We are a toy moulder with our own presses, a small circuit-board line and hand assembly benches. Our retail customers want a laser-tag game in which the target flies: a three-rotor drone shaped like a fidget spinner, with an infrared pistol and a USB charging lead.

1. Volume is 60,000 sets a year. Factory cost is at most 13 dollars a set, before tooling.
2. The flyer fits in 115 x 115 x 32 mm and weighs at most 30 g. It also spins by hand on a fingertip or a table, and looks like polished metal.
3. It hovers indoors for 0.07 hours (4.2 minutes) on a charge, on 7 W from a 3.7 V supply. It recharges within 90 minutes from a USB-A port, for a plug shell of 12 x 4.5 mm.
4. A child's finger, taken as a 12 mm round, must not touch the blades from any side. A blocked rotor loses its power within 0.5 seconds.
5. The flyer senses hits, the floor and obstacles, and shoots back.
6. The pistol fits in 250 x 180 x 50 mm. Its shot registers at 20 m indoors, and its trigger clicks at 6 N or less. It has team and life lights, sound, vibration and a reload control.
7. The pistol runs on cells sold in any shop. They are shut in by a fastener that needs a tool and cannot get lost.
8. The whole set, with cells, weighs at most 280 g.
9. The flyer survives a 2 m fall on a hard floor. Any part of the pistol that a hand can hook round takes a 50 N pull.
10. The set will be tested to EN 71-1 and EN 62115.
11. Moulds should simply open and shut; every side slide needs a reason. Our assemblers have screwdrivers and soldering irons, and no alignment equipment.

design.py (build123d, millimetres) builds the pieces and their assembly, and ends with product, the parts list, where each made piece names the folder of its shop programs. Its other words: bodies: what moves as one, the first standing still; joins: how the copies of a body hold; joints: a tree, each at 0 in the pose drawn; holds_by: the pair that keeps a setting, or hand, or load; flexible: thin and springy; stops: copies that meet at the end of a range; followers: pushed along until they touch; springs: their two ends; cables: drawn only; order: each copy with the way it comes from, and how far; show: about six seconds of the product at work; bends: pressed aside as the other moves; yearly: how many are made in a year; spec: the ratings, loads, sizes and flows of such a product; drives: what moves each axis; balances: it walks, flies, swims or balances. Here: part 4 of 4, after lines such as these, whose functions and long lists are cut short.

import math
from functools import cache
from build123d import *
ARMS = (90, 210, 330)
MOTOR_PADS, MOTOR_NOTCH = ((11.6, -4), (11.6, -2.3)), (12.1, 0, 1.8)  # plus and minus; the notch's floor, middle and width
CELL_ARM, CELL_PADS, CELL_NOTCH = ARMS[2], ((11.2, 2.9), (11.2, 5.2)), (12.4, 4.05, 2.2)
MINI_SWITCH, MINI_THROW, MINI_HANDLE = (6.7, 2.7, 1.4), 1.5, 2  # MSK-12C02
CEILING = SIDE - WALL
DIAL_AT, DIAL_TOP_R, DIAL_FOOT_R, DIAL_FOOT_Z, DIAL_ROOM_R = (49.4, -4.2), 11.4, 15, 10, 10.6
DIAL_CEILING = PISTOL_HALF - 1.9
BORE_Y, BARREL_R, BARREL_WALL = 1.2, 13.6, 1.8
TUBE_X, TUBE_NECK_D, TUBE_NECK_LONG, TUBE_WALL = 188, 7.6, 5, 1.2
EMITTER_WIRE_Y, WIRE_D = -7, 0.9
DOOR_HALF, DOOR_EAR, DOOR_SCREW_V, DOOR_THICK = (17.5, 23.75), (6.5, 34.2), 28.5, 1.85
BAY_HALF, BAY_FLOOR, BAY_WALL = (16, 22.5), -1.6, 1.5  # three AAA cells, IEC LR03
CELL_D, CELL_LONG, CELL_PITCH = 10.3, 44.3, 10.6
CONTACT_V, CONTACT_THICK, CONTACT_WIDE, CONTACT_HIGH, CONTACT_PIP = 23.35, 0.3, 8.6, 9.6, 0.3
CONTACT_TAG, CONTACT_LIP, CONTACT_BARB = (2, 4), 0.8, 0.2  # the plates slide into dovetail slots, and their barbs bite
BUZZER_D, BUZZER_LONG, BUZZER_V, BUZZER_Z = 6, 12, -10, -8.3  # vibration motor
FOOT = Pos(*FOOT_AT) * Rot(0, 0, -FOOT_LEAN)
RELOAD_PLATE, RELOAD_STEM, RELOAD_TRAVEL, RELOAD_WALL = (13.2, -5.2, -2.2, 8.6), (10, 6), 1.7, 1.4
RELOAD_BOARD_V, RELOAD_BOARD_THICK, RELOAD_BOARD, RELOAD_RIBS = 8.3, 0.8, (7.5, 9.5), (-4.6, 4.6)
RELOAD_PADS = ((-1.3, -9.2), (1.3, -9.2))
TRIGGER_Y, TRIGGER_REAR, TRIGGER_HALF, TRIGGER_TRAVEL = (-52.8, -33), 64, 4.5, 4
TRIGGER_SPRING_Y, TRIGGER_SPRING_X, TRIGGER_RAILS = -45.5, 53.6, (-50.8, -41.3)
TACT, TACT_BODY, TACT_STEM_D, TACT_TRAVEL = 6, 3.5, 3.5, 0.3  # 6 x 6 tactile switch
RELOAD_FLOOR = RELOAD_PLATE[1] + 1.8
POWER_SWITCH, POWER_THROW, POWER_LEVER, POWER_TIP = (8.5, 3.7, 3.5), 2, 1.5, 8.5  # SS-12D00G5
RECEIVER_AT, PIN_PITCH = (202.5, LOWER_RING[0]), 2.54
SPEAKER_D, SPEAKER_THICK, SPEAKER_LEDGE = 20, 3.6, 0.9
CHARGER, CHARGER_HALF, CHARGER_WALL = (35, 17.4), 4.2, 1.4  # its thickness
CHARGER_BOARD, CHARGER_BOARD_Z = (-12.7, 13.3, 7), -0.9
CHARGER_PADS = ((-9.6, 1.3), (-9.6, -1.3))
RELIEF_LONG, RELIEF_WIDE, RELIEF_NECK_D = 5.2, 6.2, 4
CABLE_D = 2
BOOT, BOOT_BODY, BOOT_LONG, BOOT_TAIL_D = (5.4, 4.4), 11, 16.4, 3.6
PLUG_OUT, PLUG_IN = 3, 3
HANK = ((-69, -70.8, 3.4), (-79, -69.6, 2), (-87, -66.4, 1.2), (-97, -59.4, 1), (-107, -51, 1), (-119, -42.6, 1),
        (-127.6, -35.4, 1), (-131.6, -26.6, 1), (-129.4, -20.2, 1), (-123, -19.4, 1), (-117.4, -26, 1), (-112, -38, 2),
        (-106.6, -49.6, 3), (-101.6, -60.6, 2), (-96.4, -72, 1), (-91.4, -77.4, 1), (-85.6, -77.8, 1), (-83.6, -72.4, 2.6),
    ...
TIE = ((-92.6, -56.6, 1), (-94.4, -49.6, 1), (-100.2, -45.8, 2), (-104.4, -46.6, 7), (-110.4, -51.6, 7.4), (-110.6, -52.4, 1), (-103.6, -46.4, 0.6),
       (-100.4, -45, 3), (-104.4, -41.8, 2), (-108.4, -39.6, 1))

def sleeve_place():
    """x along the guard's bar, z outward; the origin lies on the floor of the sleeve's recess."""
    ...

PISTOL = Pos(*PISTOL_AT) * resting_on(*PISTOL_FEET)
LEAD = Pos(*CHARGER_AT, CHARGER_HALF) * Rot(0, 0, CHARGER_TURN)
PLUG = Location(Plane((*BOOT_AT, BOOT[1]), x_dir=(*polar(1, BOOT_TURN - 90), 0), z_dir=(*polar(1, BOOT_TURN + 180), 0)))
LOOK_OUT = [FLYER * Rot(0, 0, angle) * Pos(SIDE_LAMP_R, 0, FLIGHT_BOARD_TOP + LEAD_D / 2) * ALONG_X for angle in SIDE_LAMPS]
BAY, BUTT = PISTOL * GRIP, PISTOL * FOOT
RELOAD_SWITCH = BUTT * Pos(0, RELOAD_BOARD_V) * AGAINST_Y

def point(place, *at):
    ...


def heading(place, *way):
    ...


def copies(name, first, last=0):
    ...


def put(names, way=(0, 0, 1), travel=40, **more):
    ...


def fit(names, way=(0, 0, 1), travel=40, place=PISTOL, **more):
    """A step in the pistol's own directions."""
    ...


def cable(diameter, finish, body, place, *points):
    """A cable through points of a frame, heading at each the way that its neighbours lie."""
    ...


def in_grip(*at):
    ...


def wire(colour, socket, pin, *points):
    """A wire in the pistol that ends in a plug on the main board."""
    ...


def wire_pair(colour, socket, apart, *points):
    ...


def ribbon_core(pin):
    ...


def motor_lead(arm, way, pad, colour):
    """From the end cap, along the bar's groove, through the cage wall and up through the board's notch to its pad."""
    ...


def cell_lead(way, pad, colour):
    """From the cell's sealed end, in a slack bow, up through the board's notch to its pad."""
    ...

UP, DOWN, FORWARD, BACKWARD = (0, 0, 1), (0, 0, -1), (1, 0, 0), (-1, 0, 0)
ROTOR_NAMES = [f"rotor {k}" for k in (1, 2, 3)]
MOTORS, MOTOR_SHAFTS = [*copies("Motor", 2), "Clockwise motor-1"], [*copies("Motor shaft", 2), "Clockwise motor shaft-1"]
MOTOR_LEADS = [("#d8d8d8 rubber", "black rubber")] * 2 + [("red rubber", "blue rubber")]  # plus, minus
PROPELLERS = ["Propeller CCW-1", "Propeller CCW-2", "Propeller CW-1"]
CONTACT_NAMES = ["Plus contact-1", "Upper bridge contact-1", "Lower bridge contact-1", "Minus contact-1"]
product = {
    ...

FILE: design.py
    "stops": [
        {"joint": "trigger", "at": 0, "between": ["Trigger-1", "Left half-1"]},
        {"joint": "trigger", "at": TRIGGER_TRAVEL, "between": ["Trigger-1", "Left half-1"]},
        {"joint": "reload", "at": 0, "between": ["Reload button-1", "Left half-1"]},
        {"joint": "reload", "at": RELOAD_TRAVEL, "between": ["Reload button-1", "Left half-1"]},
    ],
    "followers": [
        {"joint": "trigger switch", "between": ["Trigger plunger-1", "Switch pad-1"], "toward": -1},
        {"joint": "reload switch", "between": ["Reload plunger-1", "Switch pad-2"], "toward": -1},
    ],
    "bends": [["Switch pad-1", "Trigger plunger-1"], ["Switch pad-2", "Reload plunger-1"]],
    "springs": [
        {"copy": "Trigger spring-1", "from": ["base", point(PISTOL, TRIGGER_SPRING_X, TRIGGER_SPRING_Y, 0)],
         "to": ["trigger", point(PISTOL, TRIGGER_REAR, TRIGGER_SPRING_Y, 0)]},
        {"copy": "Reload spring-1", "from": ["reload", point(BUTT, 0, RELOAD_FLOOR, 0)], "to": ["base", point(RELOAD_SWITCH, 0, 0, TACT_BODY)]},
    ],
    # A rotor lifts 11 g at 42000 rpm, for which its motor takes 1.1 A at 3.1 V. Cell, protection, shunt and leads have 0.16 ohm, so that at full
    # power the three lift 33.6 g from 3.7 V and 31 g from 3.5 V, against 25 g. They hover at 37000 rpm. The peak is the current limit of 2.4 A.
    "drives": [
        *[{"joint": name, "by": [MOTORS[k], MOTOR_SHAFTS[k]], "rated": 0.0005, "peak": 0.0012, "speed": 252000}
          for k, name in enumerate(ROTOR_NAMES)],
        {"joint": "vibration", "by": ["Vibration motor-1", "Vibration rotor-1"], "rated": 0.0001, "peak": 0.0003, "speed": 54000},
    ],
    # Flyer: VBAT, 3.7 V from the pouch cell by its two leads to J1: 2 A in a hover, 3.4 A at full power, 4.5 A (30 C) at most.
    #   Protector U6 in the cell's minus cuts a short, an overcharge and a flat cell; thermistor R23 lies over the cell. Charged through socket J5.
    #   Motors 1 to 3: MOSFETs Q1 to Q3 with freewheel diodes, by a lead pair along each bar to J2, J3 and J4. Motor 3 is the clockwise type.
    #   All three return through shunt R21. The controller starts them in turn, holds each to 2.4 A and the sum to 4.5 A, and stops them
    #   when a blocked rotor keeps the current at that limit for 0.2 s.
    #   +3V0, 30 mA from regulator U3 behind the slide switch: controller, inertial sensor, lamps, upper and lower optics, all on the board.
    #   Side emitters, 25 mA each from VBAT: MOSFET Q4. With the switch off, pull-downs hold all gates low, and the motors stop.
    # Pistol: VCC, 4.5 V from three AAA cells, 0.4 A at most, by the battery leads to the resetting fuse F1 and the power switch on the main board.
    #   Emitter 100 mA, speaker 120 mA and vibration motor 70 mA at 3 V: a MOSFET, a series resistor and a lead pair each.
    #   Trigger, team and mode switches: inputs on the main board. Reload switch: an input by its lead pair.
    #   Life lamps, firing lamps and receiver: by the seven-core ribbon to the lamp board. Each lamp takes 5 mA.
    #   Team lamp: on the main board, 10 mA.
    # Lead: 5 V from the USB plug, 150 mA through the charger chip and the two-core cable to the plug, ending at 4.2 V.
    "cables": [
        *[motor_lead(arm, way, pad, colour) for arm, leads in zip(ARMS, MOTOR_LEADS) for way, pad, colour in zip((1, -1), MOTOR_PADS, leads)],
        *[cell_lead(way, pad, colour) for way, pad, colour in zip((-1, 1), CELL_PADS, ("red rubber", "black rubber"))],
        # Both battery wires are long enough to lift the right half off and reach their plug. The slack lies beyond the well of the vibration weight.
        wire("red", "battery", -1, in_grip(-CELL_PITCH, CONTACT_V, BAY_FLOOR - CONTACT_TAG[1]), in_grip(-6, 17.4, -4.6), in_grip(2, 13, -4.2),
             in_grip(10, 13, -4.4), in_grip(13.4, 17, -5), in_grip(9, 21, -5), in_grip(-1.6, 21, -4.6),
             (41.2, -41.6, -6), (41.6, -35, -1), (46, -31, 4.6)),
        wire("black", "battery", 0, in_grip(CELL_PITCH, -CONTACT_V, BAY_FLOOR - CONTACT_TAG[1]), in_grip(9, -14, -7), in_grip(8, 6, -7),
             in_grip(5, 14, -7.4), (42.6, -45, -7.6), (42.6, -39, -5), (43.4, -36, 0), (48, -32, 5.4)),
        *wire_pair("blue", "motor", (1, -0.7, 0), in_grip(0, BUZZER_V, BUZZER_Z), in_grip(-3.6, BUZZER_V - 4, -7), in_grip(-7.6, BUZZER_V, -6),
                   in_grip(-8, 10, -6), (37.6, -42, -6.4), (39.6, -33, 0), (45, -25, 5)),
        *wire_pair("yellow", "reload", (1.6, -1, 0), point(FOOT, 0, RELOAD_BOARD_V + RELOAD_BOARD_THICK, RELOAD_PADS[0][1]), in_grip(-3, -20, -10),
                   in_grip(-10, -15, -9), in_grip(-12, -6, -8), in_grip(-11, 14, -9), (38.4, -39, -7), (41.8, -30, 2), (45.6, -21, 7.4)),
        *wire_pair("green", "speaker", (0, 2, 0), (DIAL_AT[0] + 7, DIAL_AT[1], SPEAKER_LEDGE + 2 - DIAL_CEILING),
                   (58, -3.4, -12.4), (65.6, -0.6, -8), (68, -1.6, 1), (65, -11, 6)),
        *wire_pair("orange", "emitter", (0, 0, PIN_PITCH), (TUBE_X - 5, BORE_Y, 0), (179.5, -1.5, 0), (176, EMITTER_WIRE_Y, 0),
                   (168, EMITTER_WIRE_Y, 0), (150, -12, 2), (125, -15, 4), (116, -21, 5.4)),
        *[ribbon_core(pin) for pin in range(-3, 4)],
        cable(CABLE_D, "#efc21c rubber", "base", Location(), point(LEAD, CHARGER_PADS[0][0], 0, 0.9), point(LEAD, CHARGER_BOARD[0], 0, 0.9),
              *[point(LEAD, x - CHARGER[0] / 2, 0, 0) for x in (CHARGER_WALL + 1.8, 1, -RELIEF_LONG)],
              *HANK, point(PLUG, 0, 0, BOOT_LONG), point(PLUG, 0, 0, PLUG_IN)),
        cable(1.5, "#efc21c rubber", "base", Location(), *TIE),  # the twist tie round the hank
    ],
    # Motors and cell go in first with their leads standing up. The flight board is laid between them, and they are soldered on its top.
    "order": [
        put("Bottom shell-1"),
        put(["Bearing outer ring-1", "Bearing inner ring-1"], DOWN, 10), put("Finger cap-1", DOWN, 10),
        *[put(pair, UP, 20) for pair in zip(MOTORS, MOTOR_SHAFTS)],
        put(PROPELLERS, UP, 10), put("Foam pad-1", UP, 15), put("Pouch cell-1", UP, 15),
        {"group": "flight board", "steps": [
            put("Flight board-1"), put(["Flyer switch-1", "Flyer switch lever-1"], DOWN, 10), put("Short spacer-1", UP, 10),
            put(["Long spacer-1", "Charging socket-1"], DOWN, 10), put(["Top receiver-1", "Top emitter-1"], UP, 10),
            put(["Bottom receiver-1", "Bottom emitter-1"], DOWN, 10), put("Light shield-1", UP, 10), put("Long light shield-1", DOWN, 12),
            *[step for k, place in enumerate(LOOK_OUT, 1) for step in (
                {"group": f"side emitter {k}", "steps": [put(f"Side emitter-{k}"), put(f"Side shield-{k}", heading(place, *DOWN), 6)]},
                put(f"@side emitter {k}", UP, 10))]]},
        put("@flight board", UP, 25),
        {"group": "top shell", "steps": [put("Top shell-1"), put(["Bearing outer ring-2", "Bearing inner ring-2"], UP, 10),
                                         put("Dome cap-1", UP, 10)]},
        put("@top shell", UP, 25), put(copies("Flyer screw", 3), DOWN, 20), put(copies("Flyer screw", 4, 9), UP, 20),

        {"group": "pistol", "steps": [
            fit("Left half-1"), fit(["Left panel-1", "Left slant window-1", "Speaker-1"]), fit("Long window-1"),
            fit(["Vibration motor-1", "Vibration rotor-1"]),
            {"group": "main board", "steps": [
                fit("Main board-1"), fit("Team lamp-1", UP, 10),
                fit(["Trigger switch-1", "Trigger plunger-1"], UP, 10), fit(["Power switch-1", "Power lever-1"], DOWN, 10),
                *[fit(pair, DOWN, 10) for pair in zip(copies("Button switch", 2), copies("Button plunger", 2))]]},
            fit([*copies("Button cap", 2), "Power slider-1"]), fit("@main board"),
            {"group": "lamp board", "steps": [
                fit("Lamp board-1"), fit(copies("Red lamp", 6), UP, 10), fit(copies("Red lamp", 7, 12), DOWN, 10),
                fit("Pistol receiver-1", UP, 10)]},
            fit("@lamp board"), fit(copies("Board screw", 6)),
            {"group": "trigger", "steps": [fit("Trigger-1"), fit(["Switch pad-1", "Trigger spring-1"], BACKWARD, 10)]},
            fit("@trigger"),
            {"group": "reload", "steps": [
                {"group": "reload board", "steps": [
                    fit("Reload board-1"), fit(["Reload switch-1", "Reload plunger-1"], (0, -1, 0), 10, BUTT)]},
                fit("Reload button-1"), *[fit(name, (0, 1, 0), 15, BUTT) for name in ("Switch pad-2", "Reload spring-1", "@reload board")]]},
            fit("@reload"),
            {"group": "front plate", "steps": [fit("Front plate-1"), fit("Filter window-1", BACKWARD, 20)]},
            fit("@front plate"),
            {"group": "barrel", "steps": [
                fit("Left barrel-1"),
                {"group": "optics", "steps": [fit("Lens tube-1"), fit("Pistol emitter-1", BACKWARD, 15), fit("Lens-1", FORWARD, 10),
                                              fit("Muzzle ring-1", FORWARD, 15)]},
                fit("@optics"), fit("Right barrel-1"), fit(copies("Short screw", 2))]},
            fit("@barrel"),
            {"group": "guard", "steps": [
                fit("Left guard-1"), fit("Right guard-1", UP, 20), fit(copies("Short screw", 3, 4), UP, 20),
                fit("Guard sleeve-1", UP, 15, PISTOL * sleeve_place())]},
            fit("@guard"),
            {"group": "right half", "steps": [
                fit("Right half-1"), fit(["Right panel-1", "Right slant window-1", "Indicator-1"], DOWN), fit("Long window-2", DOWN),
                fit(CONTACT_NAMES), fit(["Door insert-1", "Pull ribbon-1"])]},
            fit("@right half"), fit(copies("Body screw", 4)), *[fit(name) for name in copies("AAA cell", 3)],
            fit("Battery door-1", (0, 1, 0.5), 30, BAY,
                turn={"at": point(BAY, 0, -DOOR_HALF[1], CEILING), "axis": heading(BAY, *FORWARD), "angle": 8}),
            fit("Door screw-1")]},
        put("@pistol", UP, 60),

        {"group": "lead", "steps": [
            put("Charger bottom-1"),
            {"group": "charger board", "steps": [put("Charger board-1"), put("USB plug-1", UP, 10)]},
            put("@charger board", UP, 15), put("Strain relief-1", UP, 15), put("Charger top-1", UP, 15)]},
        put("@lead", UP, 20),
        put("Charging plug-1", UP, 20), put("Plug boot-1", heading(PLUG, *UP), 10),
    ],
    "show": [
        {"move": {"flyer switch": MINI_THROW, "power": POWER_THROW}, "seconds": 0.4},
        {"move": {"rotor 1": 720, "rotor 2": 720, "rotor 3": -720, "body spin": -30}, "seconds": 1.2},
        {"move": {"rotor 1": 3240, "rotor 2": 3240, "rotor 3": -3240, "body spin": -270, "dome": 240, "trigger": TRIGGER_TRAVEL}, "seconds": 1.4,
         "steady": True},
        {"light": True, "seconds": 0.2},
        {"move": {"rotor 1": 5760, "rotor 2": 5760, "rotor 3": -5760, "body spin": -510, "dome": 480, "trigger": 0, "vibration": 1440},
         "seconds": 1.4, "steady": True},
        {"move": {"rotor 1": 7560, "rotor 2": 7560, "rotor 3": -7560, "body spin": -680, "dome": 650, "reload": RELOAD_TRAVEL}, "seconds": 1,
         "steady": True},
        {"move": {"rotor 1": 7920, "rotor 2": 7920, "rotor 3": -7920, "body spin": -720, "dome": 720, "reload": 0}, "seconds": 0.8},
    ],
    # Power and time are the flyer's in a hover.
    "spec": {"grams": 260, "volts": 3.7, "watts": 7, "run_hours": 0.07},
}
